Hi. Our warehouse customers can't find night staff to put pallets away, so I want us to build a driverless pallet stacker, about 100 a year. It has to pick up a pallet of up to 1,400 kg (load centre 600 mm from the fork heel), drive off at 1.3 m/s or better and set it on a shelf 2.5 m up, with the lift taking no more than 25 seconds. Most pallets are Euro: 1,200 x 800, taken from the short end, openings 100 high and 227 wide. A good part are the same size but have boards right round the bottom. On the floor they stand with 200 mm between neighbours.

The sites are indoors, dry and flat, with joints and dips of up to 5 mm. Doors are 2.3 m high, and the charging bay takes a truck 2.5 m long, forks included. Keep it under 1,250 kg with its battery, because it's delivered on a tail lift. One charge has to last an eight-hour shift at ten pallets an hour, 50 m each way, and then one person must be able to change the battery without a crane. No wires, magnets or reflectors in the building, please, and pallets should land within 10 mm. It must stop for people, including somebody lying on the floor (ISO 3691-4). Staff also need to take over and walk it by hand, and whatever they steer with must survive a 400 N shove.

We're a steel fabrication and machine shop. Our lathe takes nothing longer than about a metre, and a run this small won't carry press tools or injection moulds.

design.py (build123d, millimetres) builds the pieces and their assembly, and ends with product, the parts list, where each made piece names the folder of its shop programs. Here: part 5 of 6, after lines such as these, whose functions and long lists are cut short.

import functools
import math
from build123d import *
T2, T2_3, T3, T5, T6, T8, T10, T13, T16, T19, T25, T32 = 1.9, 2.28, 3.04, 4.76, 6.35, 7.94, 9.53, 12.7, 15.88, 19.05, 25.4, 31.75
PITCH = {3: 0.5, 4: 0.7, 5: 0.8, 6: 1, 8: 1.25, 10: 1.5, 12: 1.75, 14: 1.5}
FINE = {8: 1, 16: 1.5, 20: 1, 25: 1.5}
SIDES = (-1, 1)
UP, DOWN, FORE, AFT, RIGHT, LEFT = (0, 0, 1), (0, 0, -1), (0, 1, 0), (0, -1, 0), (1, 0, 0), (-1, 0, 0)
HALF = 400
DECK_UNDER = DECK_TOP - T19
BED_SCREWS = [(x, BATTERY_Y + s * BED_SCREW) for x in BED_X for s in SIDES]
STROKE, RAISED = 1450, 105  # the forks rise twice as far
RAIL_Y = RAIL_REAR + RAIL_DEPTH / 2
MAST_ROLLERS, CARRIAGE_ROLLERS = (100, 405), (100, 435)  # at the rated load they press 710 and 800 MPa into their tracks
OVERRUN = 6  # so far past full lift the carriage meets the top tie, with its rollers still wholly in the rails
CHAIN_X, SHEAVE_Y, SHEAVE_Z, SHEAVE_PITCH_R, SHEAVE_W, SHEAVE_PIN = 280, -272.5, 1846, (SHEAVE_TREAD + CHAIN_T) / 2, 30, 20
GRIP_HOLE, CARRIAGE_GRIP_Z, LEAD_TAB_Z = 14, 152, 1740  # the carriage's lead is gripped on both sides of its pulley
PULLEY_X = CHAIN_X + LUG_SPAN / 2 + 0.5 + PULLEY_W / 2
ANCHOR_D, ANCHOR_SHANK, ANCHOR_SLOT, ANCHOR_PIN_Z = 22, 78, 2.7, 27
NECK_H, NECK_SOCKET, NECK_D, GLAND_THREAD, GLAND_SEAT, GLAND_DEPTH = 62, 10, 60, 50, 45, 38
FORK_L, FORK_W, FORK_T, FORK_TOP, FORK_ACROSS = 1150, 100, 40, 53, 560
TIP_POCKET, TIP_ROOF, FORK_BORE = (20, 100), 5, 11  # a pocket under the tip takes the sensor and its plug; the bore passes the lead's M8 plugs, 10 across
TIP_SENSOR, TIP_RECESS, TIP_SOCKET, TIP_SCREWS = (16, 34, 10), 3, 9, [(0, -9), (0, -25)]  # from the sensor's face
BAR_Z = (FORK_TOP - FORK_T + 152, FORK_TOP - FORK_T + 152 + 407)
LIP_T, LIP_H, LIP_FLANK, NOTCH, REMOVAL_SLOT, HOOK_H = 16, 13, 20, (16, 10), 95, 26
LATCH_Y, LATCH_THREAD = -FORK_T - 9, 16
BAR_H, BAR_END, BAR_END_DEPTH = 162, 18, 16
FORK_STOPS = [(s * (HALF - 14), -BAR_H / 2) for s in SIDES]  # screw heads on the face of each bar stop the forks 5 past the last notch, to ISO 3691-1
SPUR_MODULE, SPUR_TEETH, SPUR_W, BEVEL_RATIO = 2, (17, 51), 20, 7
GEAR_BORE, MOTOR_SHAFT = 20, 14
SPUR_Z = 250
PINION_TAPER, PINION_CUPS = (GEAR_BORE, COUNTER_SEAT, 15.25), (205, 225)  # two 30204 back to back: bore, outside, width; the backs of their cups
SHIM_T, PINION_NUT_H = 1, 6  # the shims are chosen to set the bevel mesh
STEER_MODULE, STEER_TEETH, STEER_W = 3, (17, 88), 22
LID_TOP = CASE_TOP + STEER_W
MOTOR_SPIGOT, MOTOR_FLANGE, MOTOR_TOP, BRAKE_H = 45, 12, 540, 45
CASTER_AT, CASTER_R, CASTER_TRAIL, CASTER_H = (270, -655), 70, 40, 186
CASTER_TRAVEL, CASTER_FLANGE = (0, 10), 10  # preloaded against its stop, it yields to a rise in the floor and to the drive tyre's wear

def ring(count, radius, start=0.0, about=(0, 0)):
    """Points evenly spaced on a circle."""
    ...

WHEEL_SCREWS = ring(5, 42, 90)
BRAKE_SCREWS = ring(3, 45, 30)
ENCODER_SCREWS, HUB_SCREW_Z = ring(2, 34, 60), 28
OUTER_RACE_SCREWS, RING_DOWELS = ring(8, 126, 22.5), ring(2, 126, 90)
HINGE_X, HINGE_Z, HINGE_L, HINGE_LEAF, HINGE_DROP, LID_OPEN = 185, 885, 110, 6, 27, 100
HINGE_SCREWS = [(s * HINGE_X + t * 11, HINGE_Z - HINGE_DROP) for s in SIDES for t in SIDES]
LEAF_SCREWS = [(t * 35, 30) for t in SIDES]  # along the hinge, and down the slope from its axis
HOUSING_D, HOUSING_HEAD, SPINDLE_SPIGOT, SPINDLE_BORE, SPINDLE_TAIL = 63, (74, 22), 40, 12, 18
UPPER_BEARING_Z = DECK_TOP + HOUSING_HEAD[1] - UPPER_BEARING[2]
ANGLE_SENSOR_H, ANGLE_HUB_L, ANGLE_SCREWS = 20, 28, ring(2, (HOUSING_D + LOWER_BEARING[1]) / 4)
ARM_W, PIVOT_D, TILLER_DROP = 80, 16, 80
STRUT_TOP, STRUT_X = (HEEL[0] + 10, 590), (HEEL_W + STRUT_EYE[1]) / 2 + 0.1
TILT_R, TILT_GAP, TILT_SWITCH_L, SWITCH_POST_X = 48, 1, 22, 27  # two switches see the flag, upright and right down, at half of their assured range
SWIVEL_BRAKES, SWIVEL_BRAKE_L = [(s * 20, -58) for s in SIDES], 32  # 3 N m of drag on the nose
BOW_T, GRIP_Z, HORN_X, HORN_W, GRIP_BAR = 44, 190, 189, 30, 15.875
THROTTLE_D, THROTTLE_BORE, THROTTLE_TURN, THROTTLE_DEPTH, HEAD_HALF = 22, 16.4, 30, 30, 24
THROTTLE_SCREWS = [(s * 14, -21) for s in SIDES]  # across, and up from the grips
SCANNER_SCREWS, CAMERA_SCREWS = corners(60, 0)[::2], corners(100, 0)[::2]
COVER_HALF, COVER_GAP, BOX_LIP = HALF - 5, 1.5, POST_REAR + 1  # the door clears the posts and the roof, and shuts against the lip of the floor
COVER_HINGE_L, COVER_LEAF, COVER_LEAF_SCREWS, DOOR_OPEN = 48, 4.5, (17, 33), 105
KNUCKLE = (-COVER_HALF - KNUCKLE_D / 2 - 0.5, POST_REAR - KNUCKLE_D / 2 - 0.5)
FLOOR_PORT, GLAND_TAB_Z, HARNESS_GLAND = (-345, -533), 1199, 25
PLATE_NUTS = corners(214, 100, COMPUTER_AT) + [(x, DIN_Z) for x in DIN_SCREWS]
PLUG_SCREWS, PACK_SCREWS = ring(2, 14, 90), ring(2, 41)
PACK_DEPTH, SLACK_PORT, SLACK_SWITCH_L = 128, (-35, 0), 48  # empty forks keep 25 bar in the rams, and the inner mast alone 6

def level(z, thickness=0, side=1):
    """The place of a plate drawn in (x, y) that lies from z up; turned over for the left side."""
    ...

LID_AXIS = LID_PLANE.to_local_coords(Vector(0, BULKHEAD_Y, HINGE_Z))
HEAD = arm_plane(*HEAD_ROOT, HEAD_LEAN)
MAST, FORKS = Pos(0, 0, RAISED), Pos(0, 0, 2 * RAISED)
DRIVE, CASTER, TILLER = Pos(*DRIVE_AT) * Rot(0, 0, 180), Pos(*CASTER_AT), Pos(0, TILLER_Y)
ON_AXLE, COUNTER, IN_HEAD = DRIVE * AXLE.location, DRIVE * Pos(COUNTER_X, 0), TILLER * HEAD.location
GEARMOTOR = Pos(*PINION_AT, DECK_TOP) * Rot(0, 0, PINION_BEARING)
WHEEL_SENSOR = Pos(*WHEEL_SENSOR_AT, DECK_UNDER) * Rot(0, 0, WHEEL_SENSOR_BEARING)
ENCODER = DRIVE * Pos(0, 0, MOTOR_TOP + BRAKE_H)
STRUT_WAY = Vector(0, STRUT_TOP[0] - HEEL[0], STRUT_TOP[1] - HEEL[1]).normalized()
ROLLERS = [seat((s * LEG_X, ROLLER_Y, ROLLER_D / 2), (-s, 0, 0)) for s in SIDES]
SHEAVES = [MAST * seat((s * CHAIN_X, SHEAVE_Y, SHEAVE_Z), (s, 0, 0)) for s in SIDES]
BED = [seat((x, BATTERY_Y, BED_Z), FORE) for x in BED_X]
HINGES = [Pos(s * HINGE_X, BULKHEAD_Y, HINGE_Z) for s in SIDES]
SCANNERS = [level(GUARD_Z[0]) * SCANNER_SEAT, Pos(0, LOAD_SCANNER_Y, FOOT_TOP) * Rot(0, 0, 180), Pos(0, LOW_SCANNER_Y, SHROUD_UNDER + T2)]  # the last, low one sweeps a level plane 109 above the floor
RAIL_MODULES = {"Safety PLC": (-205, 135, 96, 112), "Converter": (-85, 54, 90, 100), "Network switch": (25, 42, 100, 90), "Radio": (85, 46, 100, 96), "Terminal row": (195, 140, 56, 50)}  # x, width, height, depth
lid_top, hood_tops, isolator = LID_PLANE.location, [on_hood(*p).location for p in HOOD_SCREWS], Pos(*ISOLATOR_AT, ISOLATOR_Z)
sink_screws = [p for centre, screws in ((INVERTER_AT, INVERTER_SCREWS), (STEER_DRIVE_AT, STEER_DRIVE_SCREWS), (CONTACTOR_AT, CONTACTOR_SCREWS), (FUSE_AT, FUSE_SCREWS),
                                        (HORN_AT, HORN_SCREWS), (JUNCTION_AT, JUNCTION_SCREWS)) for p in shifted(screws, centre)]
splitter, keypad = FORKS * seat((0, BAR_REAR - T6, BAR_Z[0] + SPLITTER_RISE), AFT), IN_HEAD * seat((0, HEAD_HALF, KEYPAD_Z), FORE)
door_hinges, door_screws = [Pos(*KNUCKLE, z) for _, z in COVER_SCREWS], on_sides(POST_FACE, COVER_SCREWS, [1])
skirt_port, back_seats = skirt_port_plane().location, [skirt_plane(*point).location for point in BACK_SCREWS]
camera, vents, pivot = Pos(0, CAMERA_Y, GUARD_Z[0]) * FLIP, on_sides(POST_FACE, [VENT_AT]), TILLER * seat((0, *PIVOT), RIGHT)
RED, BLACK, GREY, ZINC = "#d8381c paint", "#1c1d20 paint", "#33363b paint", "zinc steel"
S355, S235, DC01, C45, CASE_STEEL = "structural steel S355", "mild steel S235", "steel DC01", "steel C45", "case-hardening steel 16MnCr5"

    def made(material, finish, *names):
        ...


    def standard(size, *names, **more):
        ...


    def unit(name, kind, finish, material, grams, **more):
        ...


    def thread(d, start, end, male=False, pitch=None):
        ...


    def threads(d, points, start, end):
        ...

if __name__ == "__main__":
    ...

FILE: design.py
    def leaf_threads(face, leaf):
        return [thread(4, *[(face - KNUCKLE[0] - leaf * depth, y, leaf * COVER_HINGE_L / 4) for depth in (0, COVER_LEAF)]) for y in COVER_LEAF_SCREWS]

    def pilot(name, kind, finish):
        return unit(name, kind, finish, "PA6", 60, threads=[thread(22, (0, 0, 0), (0, 0, -18), True, 1)])

    def circlip(size, grams, *names):
        return {name: {"bought": f"circlip {size}", "finish": "blackened steel", "material": "spring steel", "grams": grams, "flexible": True} for name in names}

    BEVEL_SET, TRACTION_MOTOR = "spiral bevel gearbox set 7:49, module 2.75", "AC traction motor 24 V 1.2 kW, 2600 rpm, 4.4 N m, 14 N m peak"
    STEERING_MOTOR, BRAKE = "brushless servo motor 24 V 400 W with planetary reducer 50:1 and absolute encoder", "spring-applied brake 24 V 25 W, 16 N m"
    BALL_RING, CASTOR, STRUT = "sealed four-point slewing bearing 176 x 270 x 26", "stabiliser castor 140 x 54, polyurethane, 500 kg, on a guided stem with 10 of travel", "gas spring 10/22, stroke 57, 1250 N"
    SHAFT_ENCODER, ANGLE_SENSOR = "two-channel safety encoder 24 V with a second output, hollow shaft 15", "two-channel angle sensor 24 V, hollow shaft 18"
    SLEWING_ENCODER = "two-channel absolute safety slewing encoder 24 V with its measuring pinion, module 3"
    SCREEN, FLASHER, DOOR_HINGE = "touchscreen 7 inch 24 V 6 W", "flashing beacon 24 V 3 W", "cabinet flag hinge 48 with stop, leaves tapped M4"
    CONNECTOR, BED_ROLLER, LID_HINGE = "battery connector 350 A with pull handle", "steel conveyor roller 32 x 190 on ball bearings, 100 kg", "torque hinge 110, 1.5 N m, with stop"
    THROTTLE = "tiller control unit 24 V, CAN: spring-centred throttle shaft with two Hall sensors, and belly reverse switch"
    FORK_BAR = "rolled fork carriage bar ISO 2328 class 2, 162 x 32 x 800, ends tapped M10, face tapped M12"
    bar_threads = [thread(10, *[(s * x, BAR_END - BAR_H, T32 / 2) for x in (HALF, HALF - BAR_END_DEPTH)]) for s in SIDES] + threads(12, FORK_STOPS, 0, T32)
    pieces = {
        **made(S355, RED, "Side plate", "Bulkhead", "Battery floor", "Bay wall", "Deck", "Front post", "Mast foot", "Outrigger cheek", "Gusset", "Outrigger top", "Outrigger rib", "Outrigger front",
               "Leg", "Leg root", "Leg nose", "Guard lug", "Battery stop", "Nose", "Swivel housing", "Turntable", "Spindle", "Pivot cheek", "Stop post"),
        **made(S235, RED, "Skirt", "Battery guide", "Hood post", "Isolator bracket", "Strut post", "Switch post"),
        **made(S355, BLACK, "Outer rail", "Left inner rail", "Right inner rail", "Tie arm", "Tie bar", "Lifting eye", "Anchor lug", "Ram collar", "Top tie", "Lower tie", "Sheave lug",
               "Carriage plate", "Chain lug", "Roller stub", "Ram base", "Ram tube", "Ram neck", "Ram guard"),
        **made(S235, BLACK, "Pulley guard", "Lead tab", "Sensor tab", "Guard back"),
        **made(S235, GREY, "Guard", "Guard band", "Guard top", "Guard floor", "Back lug", "Left post", "Right post", "Post rib", "Gland tab", "Shoulder plate"),
        **made(DC01, GREY, "Box shell", "Box bracket", "Control panel"),
        **made(DC01, RED, "Front cover"), **made(DC01, "#b4b9c4 paint", "Camera hood", "Shelf stand"), **made(DC01, "#4fb08e paint", "Sensor shelf"),
        **made("galvanised steel DX51D", ZINC, "Mounting plate"), **made("aluminium 5052-H32", "aluminium", "Heat sink plate"), **made("aluminium 6061-T6", "aluminium", "Grip bar"),
        **made(C45, "blackened steel", "Roller axle", "Sheave pin", "Pulley pin", "Pivot pin", "Strut pin", "Heel pin", "Sheave", "Steering gear", "Steering pinion", "Bearing carrier"),
        **made("alloy steel 42CrMo4", "blackened steel", "Chain anchor", "Wheel shaft"), **made(CASE_STEEL, "steel", "Spur wheel", "Motor pinion"),
        **made(S235, ZINC, "Roller spacer"), **made(S235, "steel", "Stop tube"), **made(S355, "steel", "End washer"), **made(C45, "steel", "Wheel spacer", "Pinion spacer"),
        **made("spring steel", "blackened steel", "Caster spring"), **made("hardened shaft steel", "chrome", "Ram rod"),
        **made("cast iron", "blackened steel", "Gland", "Rod guide"), **made("ductile iron", GREY, "Gear case"), **made("aluminium A356", RED, "Tiller arm", "Tiller bow", "Foot cover"),
        **made("acetal (POM)", "black plastic", "Cable pulley"), **made("ABS", "#26282b plastic", "Hood", "Battery lid"),
        **made("PA12", "#26282b plastic", "Head housing"), **made("FR4", "green plastic", "Signal board"),

        **unit("Battery", "traction battery 24 V 250 Ah in a steel tray", "#3b3e42 paint", "steel", 210000),
        **unit("Load roller", "polyurethane load roller 100 x 90", "#3a3330 plastic", "steel", 2300),
        **unit("Drive wheel", "polyurethane drive wheel 230 x 70, five holes", "#3a3330 plastic", "cast iron", 6800),
        **unit("Caster plate", CASTOR, ZINC, "steel", 2300), **unit("Caster stem", CASTOR, "steel", "steel", 2700),
        **unit("Caster fork", CASTOR, ZINC, "steel", 1100), **unit("Caster wheel", CASTOR, "#3a3330 plastic", "cast iron", 2100),
        **unit("Bed roller", BED_ROLLER, ZINC, "steel", 420), **unit("Bed axle", BED_ROLLER, ZINC, "steel", 180),
        **unit("Fork", "forged fork arm ISO 2328 class 2B, 100 x 40 x 1150, quenched and tempered, 850 kg at 600, pocketed and bored for a tip sensor", BLACK, "alloy steel 42CrMo4", 49000,
               threads=[thread(LATCH_THREAD, (LATCH_Y, BAR_Z[1] + HOOK_H, FORK_W / 2), (LATCH_Y, BAR_Z[1], FORK_W / 2), pitch=FINE[LATCH_THREAD]),
                        *[thread(3, *[(FORK_L - TIP_RECESS + y, z, FORK_W / 2) for z in (FORK_TOP - TIP_ROOF, FORK_TOP)]) for _, y in TIP_SCREWS]]),
        **unit("Upper fork bar", FORK_BAR + ", notched", BLACK, S355, 31000, threads=bar_threads), **unit("Lower fork bar", FORK_BAR + ", with removal slot", BLACK, S355, 31000, threads=bar_threads),
        **unit("Fork latch", "spring-loaded fork latch pin, class 2, M16 x 1.5", ZINC, "steel", 80, threads=[thread(LATCH_THREAD, (0, 0, 0), (0, 0, 2 - HOOK_H), True, FINE[LATCH_THREAD])]),
        **unit("Tip sensor", "flat photoelectric sensor 24 V, range 400, normally closed, with M8 socket", "black plastic", "PA6", 10),
        **unit("Sensor splitter", "sensor distribution box, three keyed M8 sockets", "black plastic", "PA6", 60),
        **unit("Guide roller", "sealed combined mast roller bearing 30 x 75.7 x 30", "steel", "steel", 830), **unit("Roller shim", "pack of shim washers DIN 988 30 x 42", "steel", "steel", 13),
        **unit("Sheave bearing outer", "sheave roller bearing SL04 5004", "steel", "steel", 130), **unit("Sheave bearing inner", "sheave roller bearing SL04 5004", "steel", "steel", 70),
        **unit("Wheel bearing cup", "tapered roller bearing 32007", "steel", "steel", 110), **unit("Wheel bearing cone", "tapered roller bearing 32007", "steel", "steel", 110),
        **unit("Pinion bearing outer", "tapered roller bearing 30204", "steel", "steel", 50), **unit("Pinion bearing inner", "tapered roller bearing 30204", "steel", "steel", 75),
        **unit("Pinion shim", "shim washer DIN 988 20 x 28", "steel", "steel", 2.4), **unit("Crown shim", "shim washer DIN 988 35 x 45", "steel", "steel", 5),
        **unit("Pinion nut", "self-locking slotted nut KM 4, M20 x 1", "steel", "steel", 20, threads=[thread(GEAR_BORE, (0, 0, 0), (0, 0, PINION_NUT_H), pitch=FINE[GEAR_BORE])]),
        **unit("Tiller bearing outer", "ball bearing 6007-2RS", "steel", "steel", 95), **unit("Tiller bearing inner", "ball bearing 6007-2RS", "steel", "steel", 60),
        **unit("Ball ring inner", BALL_RING, "steel", "steel", 2900), **unit("Ball ring outer", BALL_RING, "steel", "steel", 3000, threads=threads(8, OUTER_RACE_SCREWS, DECK_UNDER - LID_TOP, 2)),
        **unit("Crown wheel", BEVEL_SET, "steel", "steel", 1600),
        **unit("Bevel pinion", BEVEL_SET, "steel", "steel", 270, threads=[thread(GEAR_BORE, (0, 0, SPUR_Z + SPUR_W + PINION_NUT_H + 0.5), (0, 0, SPUR_Z + SPUR_W - 2), True, FINE[GEAR_BORE])]),
        **unit("Motor stator", TRACTION_MOTOR, "aluminium", "steel", 12000, threads=threads(5, BRAKE_SCREWS, MOTOR_TOP, MOTOR_TOP - 14)), **unit("Motor rotor", TRACTION_MOTOR, "steel", "steel", 4800),
        **unit("Brake body", BRAKE, "black paint", "steel", 1900, threads=threads(4, ENCODER_SCREWS, BRAKE_H, BRAKE_H - 10)), **unit("Brake disc", BRAKE, "steel", "steel", 200),
        **unit("Encoder body", SHAFT_ENCODER, "blue paint", "aluminium", 150), **unit("Encoder hub", SHAFT_ENCODER, "steel", "steel", 55, threads=[thread(4, (11.5, 0, HUB_SCREW_Z), (7.5, 0, HUB_SCREW_Z))]),
        **unit("Angle sensor body", ANGLE_SENSOR, "black plastic", "PA6", 50),
        **unit("Angle sensor hub", ANGLE_SENSOR, "steel", "steel", 55, threads=[thread(4, *[(SPINDLE_TAIL / 2 + x, 0, ANGLE_HUB_L - 4) for x in (4, 0)])]),
        **unit("Wheel angle sensor", SLEWING_ENCODER, "blue paint", "aluminium", 120), **unit("Wheel angle pinion", SLEWING_ENCODER, "black plastic", "PA6", 35),
        **unit("Steering motor", STEERING_MOTOR, "black paint", "aluminium", 4000), **unit("Steering shaft", STEERING_MOTOR, "steel", "steel", 380),
        **unit("Strut tube", STRUT, "black paint", "steel", 130), **unit("Strut rod", STRUT, "chrome", "steel", 70),
        **unit("Power pack", "hydraulic power pack 24 V 3 kW, 8 L/min, 200 bar, with 4 L tank, starter, relief and lowering valves", "#9a9da1 paint", "aluminium", 21000,
               threads=threads(10, PACK_SCREWS, 0, 18) + threads(14, [SLACK_PORT], PACK_DEPTH, PACK_DEPTH - 15)),
        **unit("Slack chain switch", "two-channel pressure switch 24 V, opens under 14 bar, 300 bar, sealed stud M14 x 1.5", ZINC, "steel", 110, threads=[thread(14, (0, 0, 0), (0, 0, -12), True)]),
        **unit("Burst valve", "hose burst valve with taper stud M14 x 1.5", ZINC, "steel", 80, threads=[thread(14, (0, 0, 0), (0, 0, -11), True)]),
        **unit("Bleed screw", "taper plug DIN 158 M6 x 1, coated with sealant", ZINC, "steel", 3, threads=[thread(6, (0, 0, 0), (0, 0, -7), True)]),
        **unit("Tee", "hydraulic tee block 250 bar", ZINC, "steel", 520),
        **unit("Rod seal", "polyurethane rod seal 1 3/8 inch, 400 bar", "blue rubber", "rubber PU", 4), **unit("Wiper", "rod wiper 1 3/8 inch", "blue rubber", "rubber NBR", 3),
        **unit("Back-up ring", "scarf-cut back-up ring ISO 3601-4, 41 x 45 x 1.4", "white plastic", "PTFE", 0.8, flexible=True),
        **unit("Shaft seal", "radial shaft seal 42 x 62 x 7", "black rubber", "rubber NBR", 20),
        **unit("Chain end", "leaf chain BL534, end links", "blackened steel", "steel", 55), **unit("Chain pin", "hardened headed anchor pin 6 for leaf chain BL534", "steel", "steel", 8),
        **unit("Buffer", "rubber buffer 44 x 46 with stud M8", "black rubber", "steel", 90, threads=[thread(8, (0, 0, 0), (0, 0, -10), True)]),
        **unit("Height encoder", "absolute draw-wire encoder 2 m, 24 V, CAN", "black paint", "aluminium", 520),
        **unit("Wire eye", "draw-wire end M5", "steel", "steel", 8, threads=[thread(5, (0, 0, 0), (0, 0, -8), True)]),
        **unit("Photocell", "photocell 24 V", "black plastic", "ABS", 50),
        **unit("Traction inverter", "AC motor controller 24 V 200 A with safe torque off", "black plastic", "aluminium", 1700),
        **unit("Steering controller", "servo controller 24 V 50 A with safe torque off and its own fuse", "black plastic", "aluminium", 450),
        **unit("Main contactor", "contactor 24 V 250 A", "black plastic", "PA6", 480), **unit("Fuse holder", "fuse 250 A in its holder", "black plastic", "PA6", 120),
        **unit("Horn", "horn 24 V 30 W", "brass", "steel", 200), **unit("Harness junction", "harness plug block, 60 ways and three Ethernet couplers, with control fuses", "grey plastic", "PA6", 180),
        **unit("Battery socket", CONNECTOR, "red plastic", "PC", 330), **unit("Battery plug", CONNECTOR, "red plastic", "PC", 380),
        **unit("Lid hinge base", LID_HINGE, BLACK, "steel", 100, threads=[thread(5, (x - HINGE_X, 0, -HINGE_DROP), (x - HINGE_X, 5, -HINGE_DROP)) for x, _ in HINGE_SCREWS[2:]]),
        **unit("Lid hinge leaf", LID_HINGE, BLACK, "steel", 210, threads=threads(6, LEAF_SCREWS, -LID_AXIS.Z, HINGE_LEAF - LID_AXIS.Z)),
        **unit("Battery gauge", "battery gauge and hour meter 24 V", "black plastic", "ABS", 110, threads=[thread(50, (0, 0, 0), (0, 0, -20), True, 1.5)]),
        **unit("Gauge nut", "ring nut M50 x 1.5", "black plastic", "PA6", 6, threads=[thread(50, (0, 0, 0), (0, 0, 7), False, 1.5)]),
        **unit("Isolator", "emergency isolator switch 250 A", "red plastic", "PA6", 260, threads=[thread(22, (0, 0, 0), (0, 0, -22), True, 1)]),
        **unit("Thumb wing", "thumb wing for a 22 mm throttle shaft", "#d8381c plastic", "PA6", 70, threads=[thread(5, (0, -30, 6), (0, -THROTTLE_D / 2, 6))]), **unit("Grip", "rubber grip 16 x 120", "black rubber", "rubber", 60),
        **unit("Belly switch", THROTTLE, "#d8381c plastic", "PA6", 190, threads=[thread(4, (x, 19, z), (x, 9, z)) for x, z in THROTTLE_SCREWS]), **unit("Throttle shaft", THROTTLE, "steel", "steel", 120),
        **unit("Keypad", "keypad 24 V with lift, lower and horn keys", "black plastic", "PA6", 20),
        **unit("Tilt switch", "inductive switch M8 x 1, 24 V, range 2.5 on steel, normally closed", "steel", "steel", 8, threads=[thread(8, (0, 0, 0), (0, 0, -TILT_SWITCH_L), True, FINE[8])]),
        **unit("Swivel brake", "spring plunger M12 with a friction pad, 90 N", "blackened steel", "steel", 16, threads=[thread(12, (0, 0, SWIVEL_BRAKE_L), (0, 0, 3), True)]),
        **unit("Pivot bush", "wrapped plain bush 16 x 18 x 20", "bronze", "bronze", 8), **unit("Pivot washer", "thrust washer 16 x 30 x 1", "bronze", "bronze", 4),
        **unit("Scanner", "safety laser scanner 24 V 6 W, 270 degrees", "black plastic", "aluminium", 800, threads=threads(5, SCANNER_SCREWS, 0, 10)),
        **unit("Floor camera", "infrared camera with ring lamp 24 V 10 W", "black paint", "aluminium", 480),
        **unit("Touchscreen", SCREEN, "#9ea2a6 plastic", "ABS", 620), **unit("Touchscreen glass", SCREEN, "#2c4a7c plastic", "glass", 50),
        **unit("Screen clip", "panel fixing clip", "black plastic", "PA6", 1.2),
        **unit("Stop collar", "emergency stop legend plate 60", "yellow plastic", "ABS", 3),
        **pilot("Stop button", "emergency stop switch 22 mm, two NC contacts", "red plastic"), **pilot("Start button", "push button switch 22 mm, green", "green plastic"),
        **pilot("Reset button", "push button switch 22 mm, yellow", "#d9c060 plastic"), **pilot("Release button", "push button switch 22 mm, white", "white plastic"),
        **pilot("Mode switch", "selector switch 22 mm", "black plastic"), **pilot("Key switch", "key switch 22 mm", "chrome"), **pilot("Marker lamp", "LED marker lamp 24 V 1 W", "#f08a1c plastic"),
        **pilot("Aerial", "low-profile WLAN antenna 2.4 and 5 GHz, stud M22", "black plastic"), **pilot("Beacon base", FLASHER, "black plastic"), **unit("Beacon lens", FLASHER, "#f0801c plastic", "PC", 90),
        **unit("Panel nut", "ring nut M22 x 1", "black plastic", "PA6", 3, threads=[thread(22, (0, 0, 0), (0, 0, 5), False, 1)]),
        **unit("Vent", "filter fan 24 V 2 W behind louvres, filter mat and finger guard", "black plastic", "ABS", 120),
        **unit("Computer", "industrial computer 24 V 40 W, passively cooled", "#9a9da1 paint", "aluminium", 1900), **unit("DIN rail", "DIN rail 35 x 7.5", ZINC, "steel", 210),
        **unit("Safety PLC", "safety PLC 24 V 10 W with encoder inputs, rail clip", "yellow plastic", "PC", 750), **unit("Converter", "isolated converter 24 V to 24 V 150 W, rail clip", "grey plastic", "PC", 520),
        **unit("Network switch", "Ethernet switch 24 V 3 W, eight ports, rail clip", "blue plastic", "PC", 260), **unit("Radio", "wireless client 24 V 5 W, rail clip", "black plastic", "PC", 330),
        **unit("Terminal row", "terminal blocks 32 ways and three Ethernet couplers, rail clip", "grey plastic", "PA6", 300),
        **unit("Sounder", "voice sounder 24 V 6 W", "black plastic", "ABS", 230, threads=threads(4, ring(2, 36, 90), 0, 9)),
        **unit("Grommet", "push-in grommet 22", "black rubber", "rubber", 3), **unit("Port grommet", "push-in grommet 30", "black rubber", "rubber", 4),
        **unit("Harness gland", "cable gland M25 x 1.5 for a 16 mm lead", "nickel", "brass", 60, threads=[thread(HARNESS_GLAND, (0, 0, 0), (0, 0, -8), True, FINE[HARNESS_GLAND])]),
        **unit("Cover hinge", DOOR_HINGE, "black paint", "steel", 60, threads=leaf_threads(-HALF, -1)), **unit("Cover hinge leaf", DOOR_HINGE, "black paint", "steel", 50, threads=leaf_threads(-COVER_HALF, 1)),
        **unit("Door plug block", "plug block, 20 ways and an Ethernet coupler", "grey plastic", "PA6", 60),
        **unit("Blind grommet", "push-in blind grommet 22", "black rubber", "rubber", 3),
        **unit("Cable grip", "cable gland M14 x 1.5 for a 5 mm lead", "black plastic", "PA6", 4, threads=[thread(GRIP_HOLE, (0, 0, 0), (0, 0, -15), True)]),
        **unit("Battery grommet", "push-in grommet 44", "black rubber", "rubber", 6), **unit("Cover bush", "flanged spacer sleeve 6 x 9 x 3.5", "blackened steel", "steel", 2.4),
        **unit("Pallet", "Euro pallet", "#dcb37c paint", "pine", 22000, prop=True), **unit("Carton", "carton 1200 x 800 x 513", "#dcdff0 paint", "card", 60000, prop=True),
        **unit("Crown key", "parallel key DIN 6885 8 x 7 x 32", "steel", "steel", 13), **unit("Brake key", "parallel key DIN 6885 5 x 5 x 14", "steel", "steel", 2.5), **unit("Spur key", "parallel key DIN 6885 6 x 6 x 22", "steel", "steel", 6),
        **unit("Steering key", "parallel key DIN 6885 6 x 6 x 16", "steel", "steel", 4), **unit("Motor key", "parallel key DIN 6885 5 x 5 x 18", "steel", "steel", 3),
        **circlip("DIN 471 25", 2, "Axle circlip", "Spindle circlip"), **circlip("DIN 471 20", 1.3, "Sheave circlip", "Gear circlip"), **circlip("DIN 471 16", 0.7, "Pivot circlip"),
        **circlip("DIN 471 14", 0.6, "Motor circlip"), **circlip("DIN 471 10", 0.3, "Strut circlip"), **circlip("DIN 471 6", 0.1, "Chain circlip"), **circlip("DIN 472 47", 6, "Case circlip"),
        **standard("BEARING 6205", "Roller bearing outer", "Roller bearing inner"), **standard("ISO2338 8x24", "Ring dowel"), **standard("TAPPING 2.9x9.5", "Keypad screw"),
        **standard("BEARING 6005", "Lower bearing outer", "Lower bearing inner"), **standard("ISO4035 M8x1", "Tilt switch nut"), **standard("ISO4035 M12", "Swivel brake nut"),
        **standard("ORING 41x2.5", "Gland O-ring"), **standard("ISO2338 6x24", "Case dowel"), **unit("Swivel stop", "hardened dowel pin ISO 8734 12 x 36", "steel", "steel", 32),
        **unit("Case diamond pin", "hardened and ground diamond locating pin, shank 6 p6 x 11, head 5.95 x 11, lands 1.6", "steel", "steel", 4),
        **unit("Ring diamond pin", "hardened and ground diamond locating pin, shank 8 p6 x 11, head 7.8 x 11, lands 1.6", "steel", "steel", 7),
        **standard("ISO4017 M10x12", "Bar end bolt"), **standard("ISO4762 M12x20", "Fork stop screw"), **standard("ISO4762 M3x10", "Tip sensor screw"), **standard("ISO4017 M10x20", "End bolt", "Wheel bolt", "Pack bolt"),
        **standard("ISO4017 M10x25", "Lower tie bolt"), **standard("ISO4017 M10x30", "Ram foot bolt"), **standard("ISO4762 M10x30", "Caster screw"),
        **standard("ISO4762 M3x8", "Board screw", "Angle sensor screw"), **standard("ISO4762 M5x8", "Shroud screw"), **standard("ISO4762 M4x10", "Encoder screw", "Photocell screw", "Computer screw"), **standard("ISO4762 M4x8", "Splitter screw"),
        **standard("ISO4762 M5x10", "Unit screw", "Sensor screw", "Low scanner screw", "Plate screw"), **standard("ISO4762 M5x16", "Height encoder screw"), **standard("ISO4762 M5x55", "Brake screw"),
        **standard("ISO4762 M6x10", "Bracket screw"), **standard("ISO4762 M6x14", "Sink plate screw"), **standard("ISO4762 M6x25", "Steering motor screw"), **standard("ISO4026 M6x12", "Grip screw"),
        **standard("ISO4762 M6x40", "Plug screw"), **standard("ISO4762 M6x55", "Tee screw"), **standard("ISO4762 M6x16", "Bed screw"), **standard("ISO4762 M8x20", "Carrier screw"),
        **standard("ISO4762 M8x22", "Motor screw"), **standard("ISO4762 M8x30", "Nose screw"), **standard("ISO4762 M8x35", "Inner race screw", "Outer race screw"), **standard("ISO4762 M12x30", "Guide screw"),
        **standard("ISO7380 M4x6", "Rail screw", "Cover leaf screw"), **standard("ISO7380 M4x8", "Sounder screw"), **standard("ISO7380 M4x10", "Vent screw", finish="blackened steel"), **standard("ISO7380 M5x8", "Stand screw"),
        **standard("ISO7380 M5x12", "Hinge screw", finish="blackened steel"), **standard("ISO7380 M5x16", "Front cover screw", finish="blackened steel"), **standard("ISO10642 M4x10", "Cover hinge screw"),
        **standard("ISO7380 M6x16", "Cover screw", finish="blackened steel"), **standard("ISO7380 M6x10", "Back screw", "Lid screw"), **standard("ISO7380 M8x12", "Guard screw", finish="blackened steel"),
        **standard("ISO7380 M8x20", "Battery stop screw", finish="blackened steel"), **standard("ISO7380 M4x12", "Throttle screw", finish="blackened steel"), **standard("ISO4762 M5x25", "Load scanner screw"),
        **standard("ISO7380 M8x16", "Post screw", finish="blackened steel"), **standard("ISO10642 M8x35", "Case screw"), **standard("ISO10642 M12x45", "Rod screw"),
        **standard("ISO4762 M4x25", "Foot cover screw"), **standard("ISO7380 M5x30", "Housing screw", finish="blackened steel"), **standard("ISO7380 M5x20", "Bow screw"),
        **standard("ISO4026 M4x5", "Hub screw"), **standard("ISO4026 M5x20", "Wing screw"), **standard("ISO4032 M12", "Anchor nut"), **standard("ISO4032 M4", "Stud nut"), **standard("CLINCH M5", "Floor nut", "Stand nut"), **standard("CLINCH M4", "Plate nut"), **standard("STUD M4x12", "Panel stud"),
        **standard("STANDOFF M5x8", "Plate standoff"), **standard("STANDOFF M3x10", "Board standoff"),
    }
    # Threads between made pieces
    pieces["Chain anchor"]["threads"] = [thread(12, (0, 0, -3), (0, 0, -ANCHOR_SHANK), True)]
    pieces["Gland"]["threads"] = [thread(GLAND_THREAD, (0, 0, -4), (0, 0, -21), True, 1.5)]
    pieces["Ram neck"]["threads"] = [thread(GLAND_THREAD, (0, 0, NECK_H), (0, 0, NECK_H - 19), False, 1.5)]

    COUNTS = {
        **dict.fromkeys(["Side plate", "Front post", "Outrigger cheek", "Gusset", "Outrigger top", "Outrigger rib", "Outrigger front", "Leg", "Leg root", "Leg nose", "Guard lug", "Hood post", "Shoulder plate", "Load roller",
                         "Roller axle", "Axle circlip", "Battery stop", "Outer rail", "Tie arm", "Anchor lug", "Ram collar", "Ram guard", "Sheave", "Sheave bearing outer", "Sheave bearing inner",
                         "Sheave circlip", "Height encoder screw", "Ram base", "Ram tube", "Ram neck", "Gland", "Rod seal", "Wiper", "Gland O-ring", "Back-up ring", "Bleed screw", "Ram rod", "Stop tube", "Rod guide",
                         "Guide screw", "Rod screw", "Ram foot bolt", "Burst valve", "Tee screw", "Carriage plate", "Chain lug", "Fork", "Fork latch", "Wheel bearing cup", "Wheel bearing cone",
                         "Pinion bearing outer", "Pinion bearing inner", "Plug screw", "Pack bolt", "Pivot cheek", "Pivot bush", "Pivot washer", "Strut circlip", "Bow screw", "Housing screw", "Thumb wing", "Wing screw",
                         "Grip", "Grip screw", "Marker lamp", "Vent", "Sounder screw", "Back lug", "Back screw", "Cable grip", "Crown key", "Shroud screw", "Low scanner screw", "Photocell screw",
                         "Tip sensor", "Splitter screw", "Case circlip", "Lid hinge base", "Lid hinge leaf", "Tilt switch", "Swivel brake", "Throttle screw", "Keypad screw", "Load scanner screw",
                         "Front cover screw", "Cover hinge", "Cover hinge leaf", "Post rib", "Hub screw", "Angle sensor screw", "Tilt switch nut", "Swivel brake nut"], 2),
        **dict.fromkeys(["Brake screw", "Foot cover screw", "Rail screw", "Stop collar", "Stop button"], 3),
        **dict.fromkeys(["Roller bearing outer", "Roller bearing inner", "Roller spacer", "Battery stop screw", "Lower tie bolt", "Sheave lug", "Chain anchor", "Chain end", "Chain pin", "Chain circlip", "Bar end bolt",
                         "Fork stop screw", "Tip sensor screw", "Cover hinge screw", "Cover leaf screw",
                         "Motor screw", "Steering motor screw", "Caster screw", "Sink plate screw", "Nose screw", "Box bracket", "Panel stud", "Stud nut",
                         "Screen clip", "Plate standoff", "Plate screw", "Computer screw", "Board standoff", "Board screw", "Sensor screw", "Floor nut", "Stand nut", "Battery guide", "Hinge screw", "Lid screw"], 4),
        **dict.fromkeys(["Carrier screw", "Case screw", "Guard screw"], 6),
        **dict.fromkeys(["Roller stub", "Roller shim", "Guide roller", "Inner race screw", "Outer race screw", "Post screw", "Bracket screw", "Vent screw"], 8),
        "Wheel bolt": len(WHEEL_SCREWS), "Plate nut": len(PLATE_NUTS), "Unit screw": len(sink_screws), "Bed roller": len(BED), "Bed axle": len(BED), "Bed screw": len(BED_SCREWS),
    }

    def each(*names):
        """Copies: a piece's name gives all of them, (name, 1, 3) those numbers."""
        return [f"{name[0]}-{k}" if isinstance(name, tuple) else f"{name}-{k}" for name in names
                for k in (name[1:] if isinstance(name, tuple) else range(1, COUNTS.get(name, 1) + 1))]

    def join(how, first, *others):
        """Joins each copy of the first piece to its share of the copies of the others."""
        pairs = []
        for a, b in ((each(first), each(other)) for other in others):
            most = max(len(a), len(b))
            pairs += [[a[k * len(a) // most], b[k * len(b) // most], how] for k in range(most)]
        return pairs

    bodies = {
        "chassis": each("Bulkhead"),
        "steering head": each("Gear case", "Bearing carrier", "Carrier screw", "Wheel bearing cup", "Shaft seal", "Pinion bearing outer", "Case circlip", "Steering gear", "Case dowel", "Case diamond pin",
                              "Case screw", "Ball ring inner", "Inner race screw", "Motor stator", "Motor screw", "Brake body", "Brake screw", "Encoder body", ("Encoder screw", 1, 2)),
        "drive wheel": each("Wheel shaft", "Wheel bearing cone", "Wheel spacer", "Crown shim", "Crown key", "Crown wheel", "End washer", "End bolt", "Drive wheel", "Wheel bolt"),
        "countershaft": each("Bevel pinion", "Pinion shim", "Pinion bearing inner", "Pinion spacer", "Spur key", "Spur wheel", "Pinion nut"),
        "traction rotor": each("Motor rotor", "Motor key", "Motor pinion", "Motor circlip", "Brake key", "Brake disc", "Encoder hub", ("Hub screw", 1)),
        "steering pinion": each("Steering shaft", "Steering key", "Steering pinion", "Gear circlip"), "wheel angle pinion": each("Wheel angle pinion"),
        "caster stem": each("Caster stem"), "caster fork": each("Caster fork"), "caster wheel": each("Caster wheel"),
        "left roller": each(("Load roller", 1), ("Roller bearing outer", 1, 2)), "right roller": each(("Load roller", 2), ("Roller bearing outer", 3, 4)),
        "inner mast": each("Left inner rail", "Right inner rail", "Top tie", "Lower tie", "Lower tie bolt", ("Roller stub", 1, 2, 3, 4), ("Roller shim", 1, 2, 3, 4), ("Guide roller", 1, 2, 3, 4), "Sheave lug", "Sheave bearing inner",
                           "Sheave pin", "Pulley pin", "Sheave circlip", "Pulley guard", "Buffer", "Wire eye", "Ram rod", "Stop tube", "Rod guide", "Guide screw", "Rod screw"),
        "left sheave": each(("Sheave", 1), ("Sheave bearing outer", 1)), "right sheave": each(("Sheave", 2), ("Sheave bearing outer", 2)), "cable pulley": each("Cable pulley"),
        "carriage": each("Carriage plate", "Chain lug", "Upper fork bar", "Lower fork bar", "Fork", "Fork latch", "Tip sensor", "Sensor tab", "Sensor splitter", "Splitter screw", "Bar end bolt",
                         "Fork stop screw", "Tip sensor screw",
                         ("Roller stub", 5, 6, 7, 8), ("Roller shim", 5, 6, 7, 8), ("Guide roller", 5, 6, 7, 8), ("Chain anchor", 3, 4),
                         ("Chain end", 3, 4), ("Chain pin", 3, 4), ("Chain circlip", 3, 4), ("Cable grip", 1), ("Anchor nut", 3, 4, 7, 8, 11, 12), "Photocell", "Photocell screw", "Pallet", "Carton"),
        "tiller foot": each("Spindle", "Spindle circlip", "Tiller bearing inner", "Lower bearing inner", "Angle sensor hub", ("Hub screw", 2), "Turntable", "Pivot cheek", "Stop post", "Strut post",
                            "Pivot pin", "Pivot washer", "Pivot circlip", "Strut pin", ("Strut circlip", 1),
                            "Switch post", "Tilt switch", "Tilt switch nut", "Swivel brake", "Swivel brake nut", "Foot cover", "Foot cover screw"),
        "tiller": each("Tiller arm", "Pivot bush", "Heel pin", ("Strut circlip", 2), "Tiller bow", "Bow screw", "Head housing", "Housing screw", "Grip bar", "Grip", "Grip screw", "Belly switch", "Throttle screw",
                       "Keypad", "Keypad screw"),
        "throttle": each("Throttle shaft", "Thumb wing", "Wing screw"),
        "battery lid": each("Battery lid", "Lid hinge leaf", ("Cover bush", 3, 4, 5, 6), "Lid screw"),
        "door": each("Front cover", "Cover hinge leaf", "Cover leaf screw", "Control panel", "Panel stud", "Stud nut", "Door plug block", "Touchscreen", "Touchscreen glass", "Screen clip", ("Stop collar", 1),
                     ("Stop button", 1), "Start button", ("Reset button", 1), "Mode switch", ("Key switch", 1), ("Panel nut", 1, 2, 3, 4, 5)),
        **{f"door screw {k}": [copy] for k, copy in enumerate(each("Front cover screw"), 1)},
        **{f"bed roller {k}": [copy] for k, copy in enumerate(each("Bed roller"), 1)},
        "strut tube": each("Strut tube"), "strut rod": each("Strut rod"),
    }

    # Welds are MAG fillets, made in jigs before the paint. Every screw of the drive unit, rams, mast, forks and tiller takes medium threadlocker.
    joins = [
        *join("weld", "Side plate", "Bulkhead", "Battery floor", "Bay wall", "Skirt", "Mast foot", "Front post", "Gusset", "Outrigger top", "Leg root", "Ram guard"),
        *join("weld", "Leg root", "Leg", "Mast foot", "Ram guard", "Gusset", "Outrigger top", "Outrigger rib", "Outrigger front"), *join("weld", "Mast foot", "Front post", "Ram guard"),
        *join("weld", "Battery floor", "Bulkhead", "Bay wall"), *join("weld", "Deck", "Bulkhead", "Skirt", "Hood post"), *join("weld", "Skirt", "Guard lug"),
        *join("weld", "Bulkhead", "Isolator bracket", "Shoulder plate", ("Battery guide", 1, 2, 3)), *join("weld", "Bay wall", ("Battery guide", 4)), *join("weld", "Side plate", "Shoulder plate"),
        *join("weld", "Leg", "Outrigger cheek", "Outrigger rib", "Outrigger front", "Leg nose"), *join("weld", "Outrigger cheek", "Gusset", "Outrigger top", "Outrigger rib", "Outrigger front"),
        *join("weld", "Outrigger top", "Gusset", "Outrigger front"),
        *join("weld", "Outer rail", "Mast foot", "Front post", "Tie arm", "Ram collar", "Ram guard"), *join("weld", "Tie bar", "Tie arm", "Lifting eye", "Anchor lug", "Lead tab"),
        *join("weld", "Top tie", "Left inner rail", "Right inner rail", "Sheave lug", "Pulley guard"),
        *join("weld", "Left inner rail", ("Roller stub", 1, 2)), *join("weld", "Right inner rail", ("Roller stub", 3, 4)),
        *join("weld", "Carriage plate", "Upper fork bar", "Lower fork bar", "Chain lug", ("Roller stub", 5, 6, 7, 8)), *join("weld", "Lower fork bar", "Sensor tab"), *join("weld", "Ram tube", "Ram base", "Ram neck"),
        *join("weld", "Turntable", "Spindle", "Pivot cheek", "Stop post", "Strut post", "Switch post"), *join("weld", "Guard", "Guard band", "Guard top", "Guard floor"), *join("weld", "Guard floor", "Guard band", "Back lug"), *join("weld", "Box shell", "Box bracket"),
        *join("weld", "Left post", "Gland tab", ("Post rib", 1)), *join("weld", "Right post", ("Post rib", 2)),
        *join("press", "Guide roller", "Roller stub"), *join("press", "Load roller", "Roller bearing outer"), *join("press", "Sheave", "Sheave bearing outer"),
        *join("press", "Bearing carrier", "Wheel bearing cup", "Shaft seal"), *join("press", "Wheel shaft", "Wheel bearing cone"), *join("press", "Gear case", "Pinion bearing outer", "Case dowel", "Case diamond pin"),
        *join("press", "Bevel pinion", "Pinion bearing inner"), *join("press", "Ball ring outer", "Ring dowel", "Ring diamond pin"),
        *join("press", "Nose", "Swivel housing", "Swivel stop"), *join("press", "Spindle", "Tiller bearing inner"), *join("press", "Swivel housing", "Lower bearing outer"), *join("press", "Strut post", "Strut pin"),
        *join("press", "Tiller arm", "Pivot bush", "Heel pin"), *join("press", "Grip bar", "Grip"),
        *join("press", "Control panel", "Panel stud"), *join("press", "Box shell", "Plate standoff", ("Grommet", 1, 2, 3)), *join("press", "Mounting plate", "Board standoff", "Plate nut"),
        *join("press", "Guard floor", "Floor nut"), *join("press", "Shelf stand", "Stand nut"),
        *join("press", ("Shoulder plate", 1), ("Grommet", 4)), *join("press", ("Shoulder plate", 2), "Blind grommet"), *join("press", "Guard floor", ("Grommet", 5)), *join("press", "Bulkhead", "Battery grommet", ("Port grommet", 1, 2)),
        *join("press", "Deck", ("Port grommet", 3, 4)), *join("press", "Skirt", ("Port grommet", 5)), *join("press", "Guard back", ("Port grommet", 6)),
        *join("clamp", "DIN rail", *RAIL_MODULES), *join("clamp", "Touchscreen", "Screen clip"), *join("glue", "Touchscreen", "Touchscreen glass"),
        *join("snap", "Roller axle", "Axle circlip"), *join("snap", "Sheave pin", ("Sheave circlip", 1)), *join("snap", "Pulley pin", ("Sheave circlip", 2)), *join("snap", "Pivot pin", "Pivot circlip"),
        *join("snap", "Chain pin", "Chain circlip"), *join("snap", "Strut pin", ("Strut circlip", 1)), *join("snap", "Heel pin", ("Strut circlip", 2)),
        *join("glue", "Ram rod", "Stop tube"),
        *join("rests", "Carton", "Pallet"),
    ]

    def hinge(name, on, place, axis, moves=None, **more):
        return {"name": name, "type": "hinge", "on": on, "moves": moves or name, "at": list(place.position), "axis": list(axis), **more}

    def slide(name, on, moves, place, axis, travel, **more):
        return {"name": name, "type": "slide", "on": on, "moves": moves, "at": list(place.position), "axis": list(axis), "range": travel, **more}

    LIFT, UNSCREWED = [-RAISED, STROKE - RAISED], 22 * 360
    joints = [
        hinge("steering", "chassis", DRIVE * level(LID_TOP + 13), UP, "steering head", range=[-90, 90]),
        hinge("traction", "steering head", ON_AXLE, LEFT, "drive wheel"),
        hinge("countershaft", "steering head", COUNTER * level(sum(PINION_CUPS) / 2), UP),
        hinge("traction rotor", "steering head", DRIVE * level(LID_TOP + 120), UP),
        hinge("steering pinion", "chassis", GEARMOTOR, UP), hinge("wheel angle pinion", "chassis", WHEEL_SENSOR * level(-15), UP),
        slide("caster spring", "chassis", "caster stem", CASTER * level(DECK_UNDER - 60), UP, list(CASTER_TRAVEL), holds_by="load"),
        hinge("caster swivel", "caster stem", CASTER * level(CASTER_H - 17), UP, "caster fork"),
        hinge("caster wheel", "caster fork", CASTER * Pos(0, CASTER_TRAIL, CASTER_R), LEFT),
        hinge("left roller", "chassis", ROLLERS[0], LEFT), hinge("right roller", "chassis", ROLLERS[1], LEFT),
        slide("lift", "chassis", "inner mast", MAST * Pos(0, RAIL_Y, sum(MAST_ROLLERS) / 2), UP, LIFT),
        slide("forks", "inner mast", "carriage", FORKS * Pos(0, RAIL_Y, sum(CARRIAGE_ROLLERS) / 2), UP, [LIFT[0], LIFT[1] + OVERRUN]),
        hinge("left sheave", "inner mast", SHEAVES[0], LEFT), hinge("right sheave", "inner mast", SHEAVES[1], LEFT),
        hinge("cable pulley", "inner mast", SHEAVES[1] * level(PULLEY_X - CHAIN_X), LEFT),
        hinge("tiller swivel", "chassis", TILLER * level(UPPER_BEARING_Z), UP, "tiller foot", range=[-90, 90], holds_by=["Swivel brake-1", "Nose-1"]),
        hinge("tiller", "tiller foot", pivot, RIGHT, range=[0, TILLER_DROP], holds_by="hand"),
        hinge("throttle", "tiller", IN_HEAD * level(GRIP_Z), RIGHT, range=[-THROTTLE_TURN, THROTTLE_TURN], holds_by="hand"),
        hinge("battery lid", "chassis", HINGES[0], RIGHT, range=[0, LID_OPEN], holds_by=["Lid hinge base-1", "Lid hinge leaf-1"]),
        *[{**hinge(f"door screw {k}", "chassis", place, RIGHT, range=[0, UNSCREWED], comes_out=True), "type": "screw", "pitch": PITCH[5]} for k, place in enumerate(door_screws, 1)],
        hinge("door", "chassis", door_hinges[0], DOWN, range=[0, DOOR_OPEN], after={"door screw 1": UNSCREWED, "door screw 2": UNSCREWED}, holds_by="hand"),
        *[hinge(f"bed roller {k}", "chassis", place, FORE) for k, place in enumerate(BED, 1)],
        hinge("strut swing", "tiller foot", TILLER * Pos(STRUT_X, *STRUT_TOP), RIGHT, "strut tube", range=[-8, 8]),
        slide("strut", "strut tube", "strut rod", TILLER * Pos(STRUT_X, *STRUT_TOP), STRUT_WAY, [-1, 56]),
    ]
    stops = [
        {"joint": "lift", "at": LIFT[0], "between": ["Rod guide-1", "Ram base-1"]}, {"joint": "lift", "at": LIFT[1], "between": ["Stop tube-1", "Gland-1"]},
        {"joint": "forks", "at": LIFT[0], "between": ["Carriage plate-1", "Lower tie-1"]}, {"joint": "forks", "at": LIFT[1] + OVERRUN, "between": ["Carriage plate-1", "Top tie-1"]},
        {"joint": "tiller", "at": 0, "between": ["Tiller arm-1", "Stop post-1"]}, {"joint": "tiller", "at": TILLER_DROP, "between": ["Tiller arm-1", "Stop post-1"]},
        *[{"joint": "tiller swivel", "at": 90 * s, "between": ["Turntable-1", "Swivel stop-1"]} for s in SIDES],
        *[{"joint": "throttle", "at": THROTTLE_TURN * s, "between": ["Throttle shaft-1", "Belly switch-1"]} for s in SIDES],
        {"joint": "caster spring", "at": CASTER_TRAVEL[0], "between": ["Caster stem-1", "Caster plate-1"]}, {"joint": "caster spring", "at": CASTER_TRAVEL[1], "between": ["Caster stem-1", "Deck-1"]},
        {"joint": "battery lid", "at": 0, "between": ["Battery lid-1", "Bay wall-1"]}, {"joint": "battery lid", "at": LID_OPEN, "between": ["Lid hinge leaf-1", "Lid hinge base-1"]},
        {"joint": "door", "at": 0, "between": ["Front cover-1", "Box shell-1"]}, {"joint": "door", "at": DOOR_OPEN, "between": ["Front cover-1", "Cover hinge-1"]},
    ]
    couples = [
        {"follows": "countershaft", "drive": "traction", "ratio": -BEVEL_RATIO, "between": ["Bevel pinion-1", "Crown wheel-1"], "unit": True},
        {"follows": "traction rotor", "drive": "countershaft", "ratio": -SPUR_TEETH[1] / SPUR_TEETH[0], "between": ["Motor pinion-1", "Spur wheel-1"]},
        {"follows": "steering pinion", "drive": "steering", "ratio": -STEER_TEETH[1] / STEER_TEETH[0], "between": ["Steering pinion-1", "Steering gear-1"]},
        {"follows": "wheel angle pinion", "drive": "steering", "ratio": -STEER_TEETH[1] / STEER_TEETH[0], "between": ["Wheel angle pinion-1", "Steering gear-1"]},
        {"follows": "forks", "drive": "lift", "ratio": 1, "cable": True},  # the chains double the rams' stroke
    ]
    # Traction: 4.4 N m x 21 x 0.92. Steering: 1.27 N m x 50 x 88 / 17 x 0.8, held to 150 by the controller. Lift: 2 x 958 mm2 at 200 bar, relief at 220; 8 L/min.
    drives = [
        {"joint": "traction", "by": ["Motor stator-1", "Motor rotor-1"], "rated": 85, "peak": 270, "speed": 740, "brake": True},
        {"joint": "steering", "by": ["Steering motor-1", "Steering shaft-1"], "rated": 150, "peak": 260, "speed": 60},
        {"joint": "lift", "by": ["Ram tube-1", "Ram rod-1"], "rated": 38300, "peak": 42100, "speed": 69, "brake": True},
    ]

    def put(way, travel, *names, **more):
        return [{"put": each(*names), "from": list(way), "travel": travel, **more}]

    def first(*names):
        return [{"put": each(*names)}]

    def sideways(travel, name, way=1):
        """The left-hand copies from the left and the right-hand ones from the right; way = -1 from the middle."""
        copies = each(name)
        return [{"put": half, "from": [way * s, 0, 0], "travel": travel} for s, half in zip(SIDES, (copies[:len(copies) // 2], copies[len(copies) // 2:]))]

    def group(name, steps, way=None, travel=None, **more):
        return [{"group": name, "steps": steps}, {"put": ["@" + name], **({"from": list(way), "travel": travel} if way else {}), **more}]

    def normal(place, way=1):
        return tuple(Plane(place).z_dir * way)

    def load_roller(k, s):
        bearing = lambda n: (("Roller bearing outer", n), ("Roller bearing inner", n))
        return (group(f"roller {k}", first(("Load roller", k)) + put((s, 0, 0), 30, *bearing(2 * k - 1)) + put((-s, 0, 0), 30, *bearing(2 * k)), UP, 120)
                + put(UP, 90, ("Roller spacer", 2 * k - 1, 2 * k)) + put((s, 0, 0), 150, ("Roller axle", k)) + put((-s, 0, 0), 10, ("Axle circlip", k)))

    def ram(k):
        one = lambda *names: [(name, k) for name in names]
        rod = group(f"rod {k}", first(*one("Ram rod")) + put(DOWN, 20, *one("Rod guide")) + put(DOWN, 60, *one("Guide screw")) + put(UP, 1800, *one("Stop tube")), UP, 1700)
        gland = group(f"gland {k}", first(*one("Gland")) + put(UP, 40, *one("Rod seal")) + put(UP, 20, *one("Wiper"))
                      + put(DOWN, 20, *one("Back-up ring")) + put(DOWN, 20, *one("Gland O-ring")), UP, 220)
        return group(f"ram {k}", first(*one("Ram tube")) + put(DOWN, 30, *one("Ram base")) + put(UP, 30, *one("Ram neck")) + rod + gland + put(AFT, 20, *one("Bleed screw")), UP, 1850)

    def anchor(k):
        return group(f"anchor {k}", first(("Chain anchor", k)) + put(UP, 30, ("Chain end", k)) + put(LEFT, 35, ("Chain pin", k)) + put(RIGHT, 8, ("Chain circlip", k))
                     + put(DOWN, 70, ("Anchor nut", k + 8)), UP, 70) \
            + put(DOWN, 45, ("Anchor nut", k)) + put(DOWN, 35, ("Anchor nut", k + 4))

    def sheave(k):
        return group(f"sheave {k}", first(("Sheave", k)) + put(RIGHT, 40, ("Sheave bearing outer", k), ("Sheave bearing inner", k)), DOWN, 100)

    def nutted(way, device, nut):
        return put(way, 65, device) + put(tuple(-v for v in way), 60, ("Panel nut", nut))

    weldment = (first("Battery floor") + put(AFT, 50, "Bulkhead") + put(FORE, 300, ("Battery guide", 1, 2, 3)) + group("bay wall", first("Bay wall") + put(AFT, 20, ("Battery guide", 4)), UP, 700)
                + sideways(50, "Side plate") + put(DOWN, 50, "Mast foot") + put(UP, 800, "Outer rail") + put(UP, 700, "Front post")
                + put(AFT, 50, "Tie arm") + put(AFT, 50, "Tie bar") + put(UP, 50, "Lifting eye") + put(AFT, 50, "Anchor lug", "Lead tab") + sideways(50, "Ram collar") + put(FORE, 60, "Ram guard")
                + put(AFT, 340, "Skirt") + put(DOWN, 330, "Deck") + put(UP, 50, "Hood post") + put(UP, 80, "Shoulder plate") + put(AFT, 50, "Isolator bracket") + sideways(80, "Guard lug")
                + sideways(50, "Leg root") + sideways(50, "Gusset") + sideways(50, "Outrigger rib") + put(FORE, 220, "Leg") + put(UP, 90, "Outrigger front") + sideways(50, "Outrigger cheek") + put(UP, 50, "Outrigger top")
                + put(FORE, 50, "Leg nose"))
    wheel_hub = (first("Bearing carrier") + put(LEFT, 30, ("Wheel bearing cup", 2), ("Wheel bearing cone", 2)) + put(RIGHT, 50, "Wheel spacer") + put(RIGHT, 50, ("Wheel bearing cup", 1), ("Wheel bearing cone", 1))
                 + put(RIGHT, 30, "Shaft seal") + put(RIGHT, 110, "Wheel shaft") + put(LEFT, 50, "Crown shim") + [{"put": [f"Crown key-{k}"], "path": [[0, -s * 6, 0], [-45, 0, 0]]} for k, s in enumerate(SIDES, 1)]
                 + put(LEFT, 50, "Crown wheel") + put(LEFT, 20, "End washer") + put(LEFT, 30, "End bolt"))
    countershaft = (group("countershaft", first("Bevel pinion") + put(UP, 100, "Pinion shim") + put(UP, 100, ("Pinion bearing outer", 1), ("Pinion bearing inner", 1)), UP, 130)
                    + put(UP, 80, ("Case circlip", 1)) + put(UP, 70, ("Case circlip", 2)) + put(UP, 80, "Pinion spacer") + put(UP, 70, ("Pinion bearing outer", 2), ("Pinion bearing inner", 2))
                    + [{"put": each("Spur key"), "path": [[-6, 0, 0], [0, 0, 45]]}] + put(UP, 60, "Spur wheel") + put(UP, 20, "Pinion nut"))
    motor = (first("Motor stator", "Motor rotor") + put(LEFT, 20, "Motor key", "Brake key") + put(DOWN, 40, "Motor pinion") + put(DOWN, 10, "Motor circlip") + put(UP, 90, "Brake body", "Brake disc")
             + put(UP, 70, "Brake screw") + put(UP, 40, "Encoder body", "Encoder hub") + put(UP, 20, ("Encoder screw", 1, 2)) + put(normal(ENCODER * Rot(0, 90, 0)), 15, ("Hub screw", 1)))
    drive_unit = (first("Gear case") + group("wheel hub", wheel_hub, RIGHT, 170) + put(RIGHT, 30, "Carrier screw") + countershaft
                  + put(UP, 20, "Case dowel", "Case diamond pin") + put(UP, 30, "Steering gear") + put(UP, 50, "Case screw")
                  + put(UP, 30, "Ball ring inner", "Ball ring outer") + put(UP, 50, "Inner race screw") + put(UP, 20, "Ring dowel", "Ring diamond pin") + group("motor", motor, UP, 100) + put(UP, 30, "Motor screw")
                  + put(RIGHT, 100, "Drive wheel") + put(RIGHT, 30, "Wheel bolt"))
    carriage = (first("Upper fork bar") + put(AFT, 30, "Carriage plate") + put(FORE, 30, "Lower fork bar") + put(AFT, 30, "Sensor tab") + sideways(30, "Chain lug") + sideways(30, ("Roller stub", 5, 6, 7, 8))
                + sideways(40, ("Roller shim", 5, 6, 7, 8)) + sideways(40, ("Guide roller", 5, 6, 7, 8)) + anchor(3) + anchor(4) + put(LEFT, 20, ("Cable grip", 1)) + put(FORE, 20, "Photocell") + put(FORE, 20, "Photocell screw")
                + put(AFT, 20, "Sensor splitter") + put(AFT, 20, "Splitter screw"))
    inner_mast = (first("Top tie") + put(DOWN, 30, "Left inner rail", "Right inner rail") + put(DOWN, 30, "Sheave lug") + sideways(30, ("Roller stub", 1, 2, 3, 4)) + put(DOWN, 30, "Pulley guard")
                  + sideways(40, ("Roller shim", 1, 2, 3, 4)) + sideways(40, ("Guide roller", 1, 2, 3, 4)) + sheave(1) + sheave(2) + put(RIGHT, 80, "Sheave pin") + put(DOWN, 100, "Cable pulley") + put(LEFT, 90, "Pulley pin")
                  + sideways(8, "Sheave circlip") + put(UP, 20, "Buffer") + put(DOWN, 20, "Wire eye") + group("carriage", carriage, DOWN, 650) + put(AFT, 30, "Lower tie") + put(AFT, 40, "Lower tie bolt"))
    sink_plate = (first("Heat sink plate") + put(AFT, 20, "Traction inverter", "Steering controller", "Main contactor", "Fuse holder", "Horn", "Harness junction") + put(AFT, 20, "Unit screw"))
    hood = (first("Hood") + put(AFT, 70, "Battery gauge") + put(FORE, 60, "Gauge nut") + nutted(AFT, ("Key switch", 2), 13))
    head_up = normal(IN_HEAD)
    tiller_head = (first("Tiller bow") + put(head_up, 150, "Head housing") + put(head_up, 110, "Housing screw") + put(head_up, 80, "Belly switch", "Throttle shaft") + sideways(30, "Thumb wing")
                   + put(normal(keypad), 20, "Keypad") + put(normal(keypad), 20, "Throttle screw", "Keypad screw") + put(head_up, 80, "Grip") + put(RIGHT, 480, "Grip bar")
                   + put(head_up, 40, "Wing screw") + put(tuple(HEAD.y_dir), 30, "Grip screw"))
    arm = first("Tiller arm") + sideways(30, "Pivot bush") + put(LEFT, 60, "Heel pin")
    tiller = (first("Turntable") + put(DOWN, 20, "Spindle") + put(UP, 20, "Stop post", "Strut post") + put(UP, 20, "Switch post") + put(UP, 20, "Pivot cheek") + put(LEFT, 40, "Strut pin")
              + group("nose", first("Nose") + put(UP, 30, "Swivel stop"), DOWN, 200) + put(DOWN, 190, "Tiller bearing outer", "Tiller bearing inner") + put(DOWN, 190, "Swivel housing")
              + put(DOWN, 55, "Lower bearing outer", "Lower bearing inner") + put(DOWN, 45, "Spindle circlip")
              + put(UP, 40, "Swivel brake") + put(UP, 20, "Swivel brake nut") + put(LEFT, 30, "Tilt switch") + put(LEFT, 20, "Tilt switch nut")
              + group("arm", arm, AFT, 150) + put(AFT, 50, "Pivot washer") + put(LEFT, 120, "Pivot pin") + put(RIGHT, 10, "Pivot circlip") + put(RIGHT, 70, "Strut tube", "Strut rod") + put(RIGHT, 10, "Strut circlip")
              + put(FORE, 200, "Foot cover") + put(DOWN, 30, "Foot cover screw"))
    guard = (first("Guard floor") + put(UP, 20, "Floor nut", "Back lug") + put(AFT, 400, "Guard") + put(AFT, 200, "Guard band") + put(UP, 30, "Guard top") + [{"put": ["Scanner-1"], "path": [[0, 0, 8], [0, 330, 0]]}] + [{"put": ["Grommet-5"], "path": [[0, 0, 20], [0, 320, 0]]}]
             + group("guard back", first("Guard back") + put(normal(skirt_port), 20, ("Port grommet", 6)), FORE, 110)
             + [step for k, p in enumerate(back_seats, 1) for step in put(normal(p, -1), 20, ("Back screw", k))] + put(DOWN, 30, "Floor camera")
             + put(normal(SCANNERS[0], -1), 20, ("Sensor screw", 1, 2)) + put(DOWN, 30, "Camera hood")
             + put(DOWN, 20, ("Sensor screw", 3, 4), "Shroud screw")
             + [{"put": ["Scanner-3"], "path": [[0, 0, 8], [0, -100, 0]]}] + put(DOWN, 20, "Low scanner screw"))
    mounting_plate = (first("Mounting plate") + put(FORE, 20, "Board standoff", "Plate nut") + put(AFT, 20, "Computer", "DIN rail", "Signal board") + put(AFT, 20, "Computer screw", "Rail screw", "Board screw")
                      + put(AFT, 20, *RAIL_MODULES))
    panel = (first("Control panel") + put(AFT, 20, "Panel stud") + put(AFT, 50, "Touchscreen", "Touchscreen glass") + put(DOWN, 30, ("Screen clip", 1, 2))
             + put(UP, 30, ("Screen clip", 3, 4)) + put(AFT, 20, ("Stop collar", 1)) + nutted(AFT, ("Stop button", 1), 1)
             + nutted(AFT, "Start button", 2) + nutted(AFT, ("Reset button", 1), 3) + nutted(AFT, "Mode switch", 4) + nutted(AFT, ("Key switch", 1), 5))
    front = (first("Front cover") + group("panel", panel, AFT, 60) + put(FORE, 20, "Door plug block") + put(FORE, 20, "Stud nut")
             + [step for k in (1, 2) for step in put(LEFT, 20, ("Cover hinge", k), ("Cover hinge leaf", k))] + put(RIGHT, 15, "Cover leaf screw"))
    stand = first("Shelf stand") + put(UP, 20, ("Stand nut", 1, 2)) + put(DOWN, 20, ("Stand nut", 3, 4))
    shelf = first("Sensor shelf") + group("stand", stand, DOWN, 20) + put(DOWN, 20, "Sounder") + put(UP, 20, ("Stand screw", 3, 4), "Sounder screw")
    portal = (first("Box shell") + sideways(40, "Box bracket") + put(FORE, 20, "Plate standoff") + put(UP, 20, ("Grommet", 1, 2)) + put(DOWN, 20, ("Grommet", 3)) + group("shelf", shelf, UP, 30)
              + put(DOWN, 20, ("Stand screw", 1, 2)) + put(UP, 60, "Beacon base", "Beacon lens") + put(DOWN, 60, ("Panel nut", 12))
              + group("right post", first("Right post") + put(LEFT, 40, ("Post rib", 2)), RIGHT, 60)
              + group("left post", first("Left post") + put(RIGHT, 40, "Gland tab") + put(RIGHT, 40, ("Post rib", 1)) + put(DOWN, 20, "Harness gland"), LEFT, 120)
              + [{"put": each(("Bracket screw", *numbers)), "path": [[-s * 40, 0, 0], [0, 0, rise], [0, -260, 0]]} for s, k in zip(SIDES, (1, 5)) for numbers, rise in (((k, k + 1), 50), ((k + 2, k + 3), -60))]
              + sideways(20, ("Stop collar", 2, 3))
              + nutted(LEFT, ("Stop button", 2), 6) + nutted(RIGHT, ("Stop button", 3), 7) + nutted(LEFT, ("Marker lamp", 1), 8) + nutted(RIGHT, ("Marker lamp", 2), 9)
              + nutted(LEFT, ("Reset button", 2), 10) + nutted(LEFT, "Release button", 11) + sideways(50, "Vent") + sideways(20, "Vent screw")
              + group("mounting plate", mounting_plate, path=[[0, -110, 0], [0, 0, 22], [0, -150, 0]]) + put(AFT, 260, "Plate screw") + nutted(UP, "Aerial", 15)
              + group("front", front, AFT, 90) + put(LEFT, 20, "Cover hinge screw") + put(RIGHT, 25, "Front cover screw"))
    lid_down = normal(lid_top, -1)
    lid = first("Battery lid") + put(lid_down, 20, ("Cover bush", 3, 4, 5, 6)) + put(UP, 50, "Lid hinge base", "Lid hinge leaf") + put(lid_down, 20, "Lid screw")
    grommets = (put(AFT, 340, "Battery grommet") + put(UP, 20, ("Port grommet", 3, 4)) + put(UP, 70, ("Grommet", 4), "Blind grommet")
                + [{"put": [f"Port grommet-{k}"], "path": [list(Vector(way) * 30), [0, 0, -260]]} for k, way in ((1, AFT), (2, AFT), (5, normal(skirt_port, -1)))])
    caster = first("Caster plate", "Caster stem", "Caster fork", "Caster wheel") + put(UP, 120, "Caster spring")
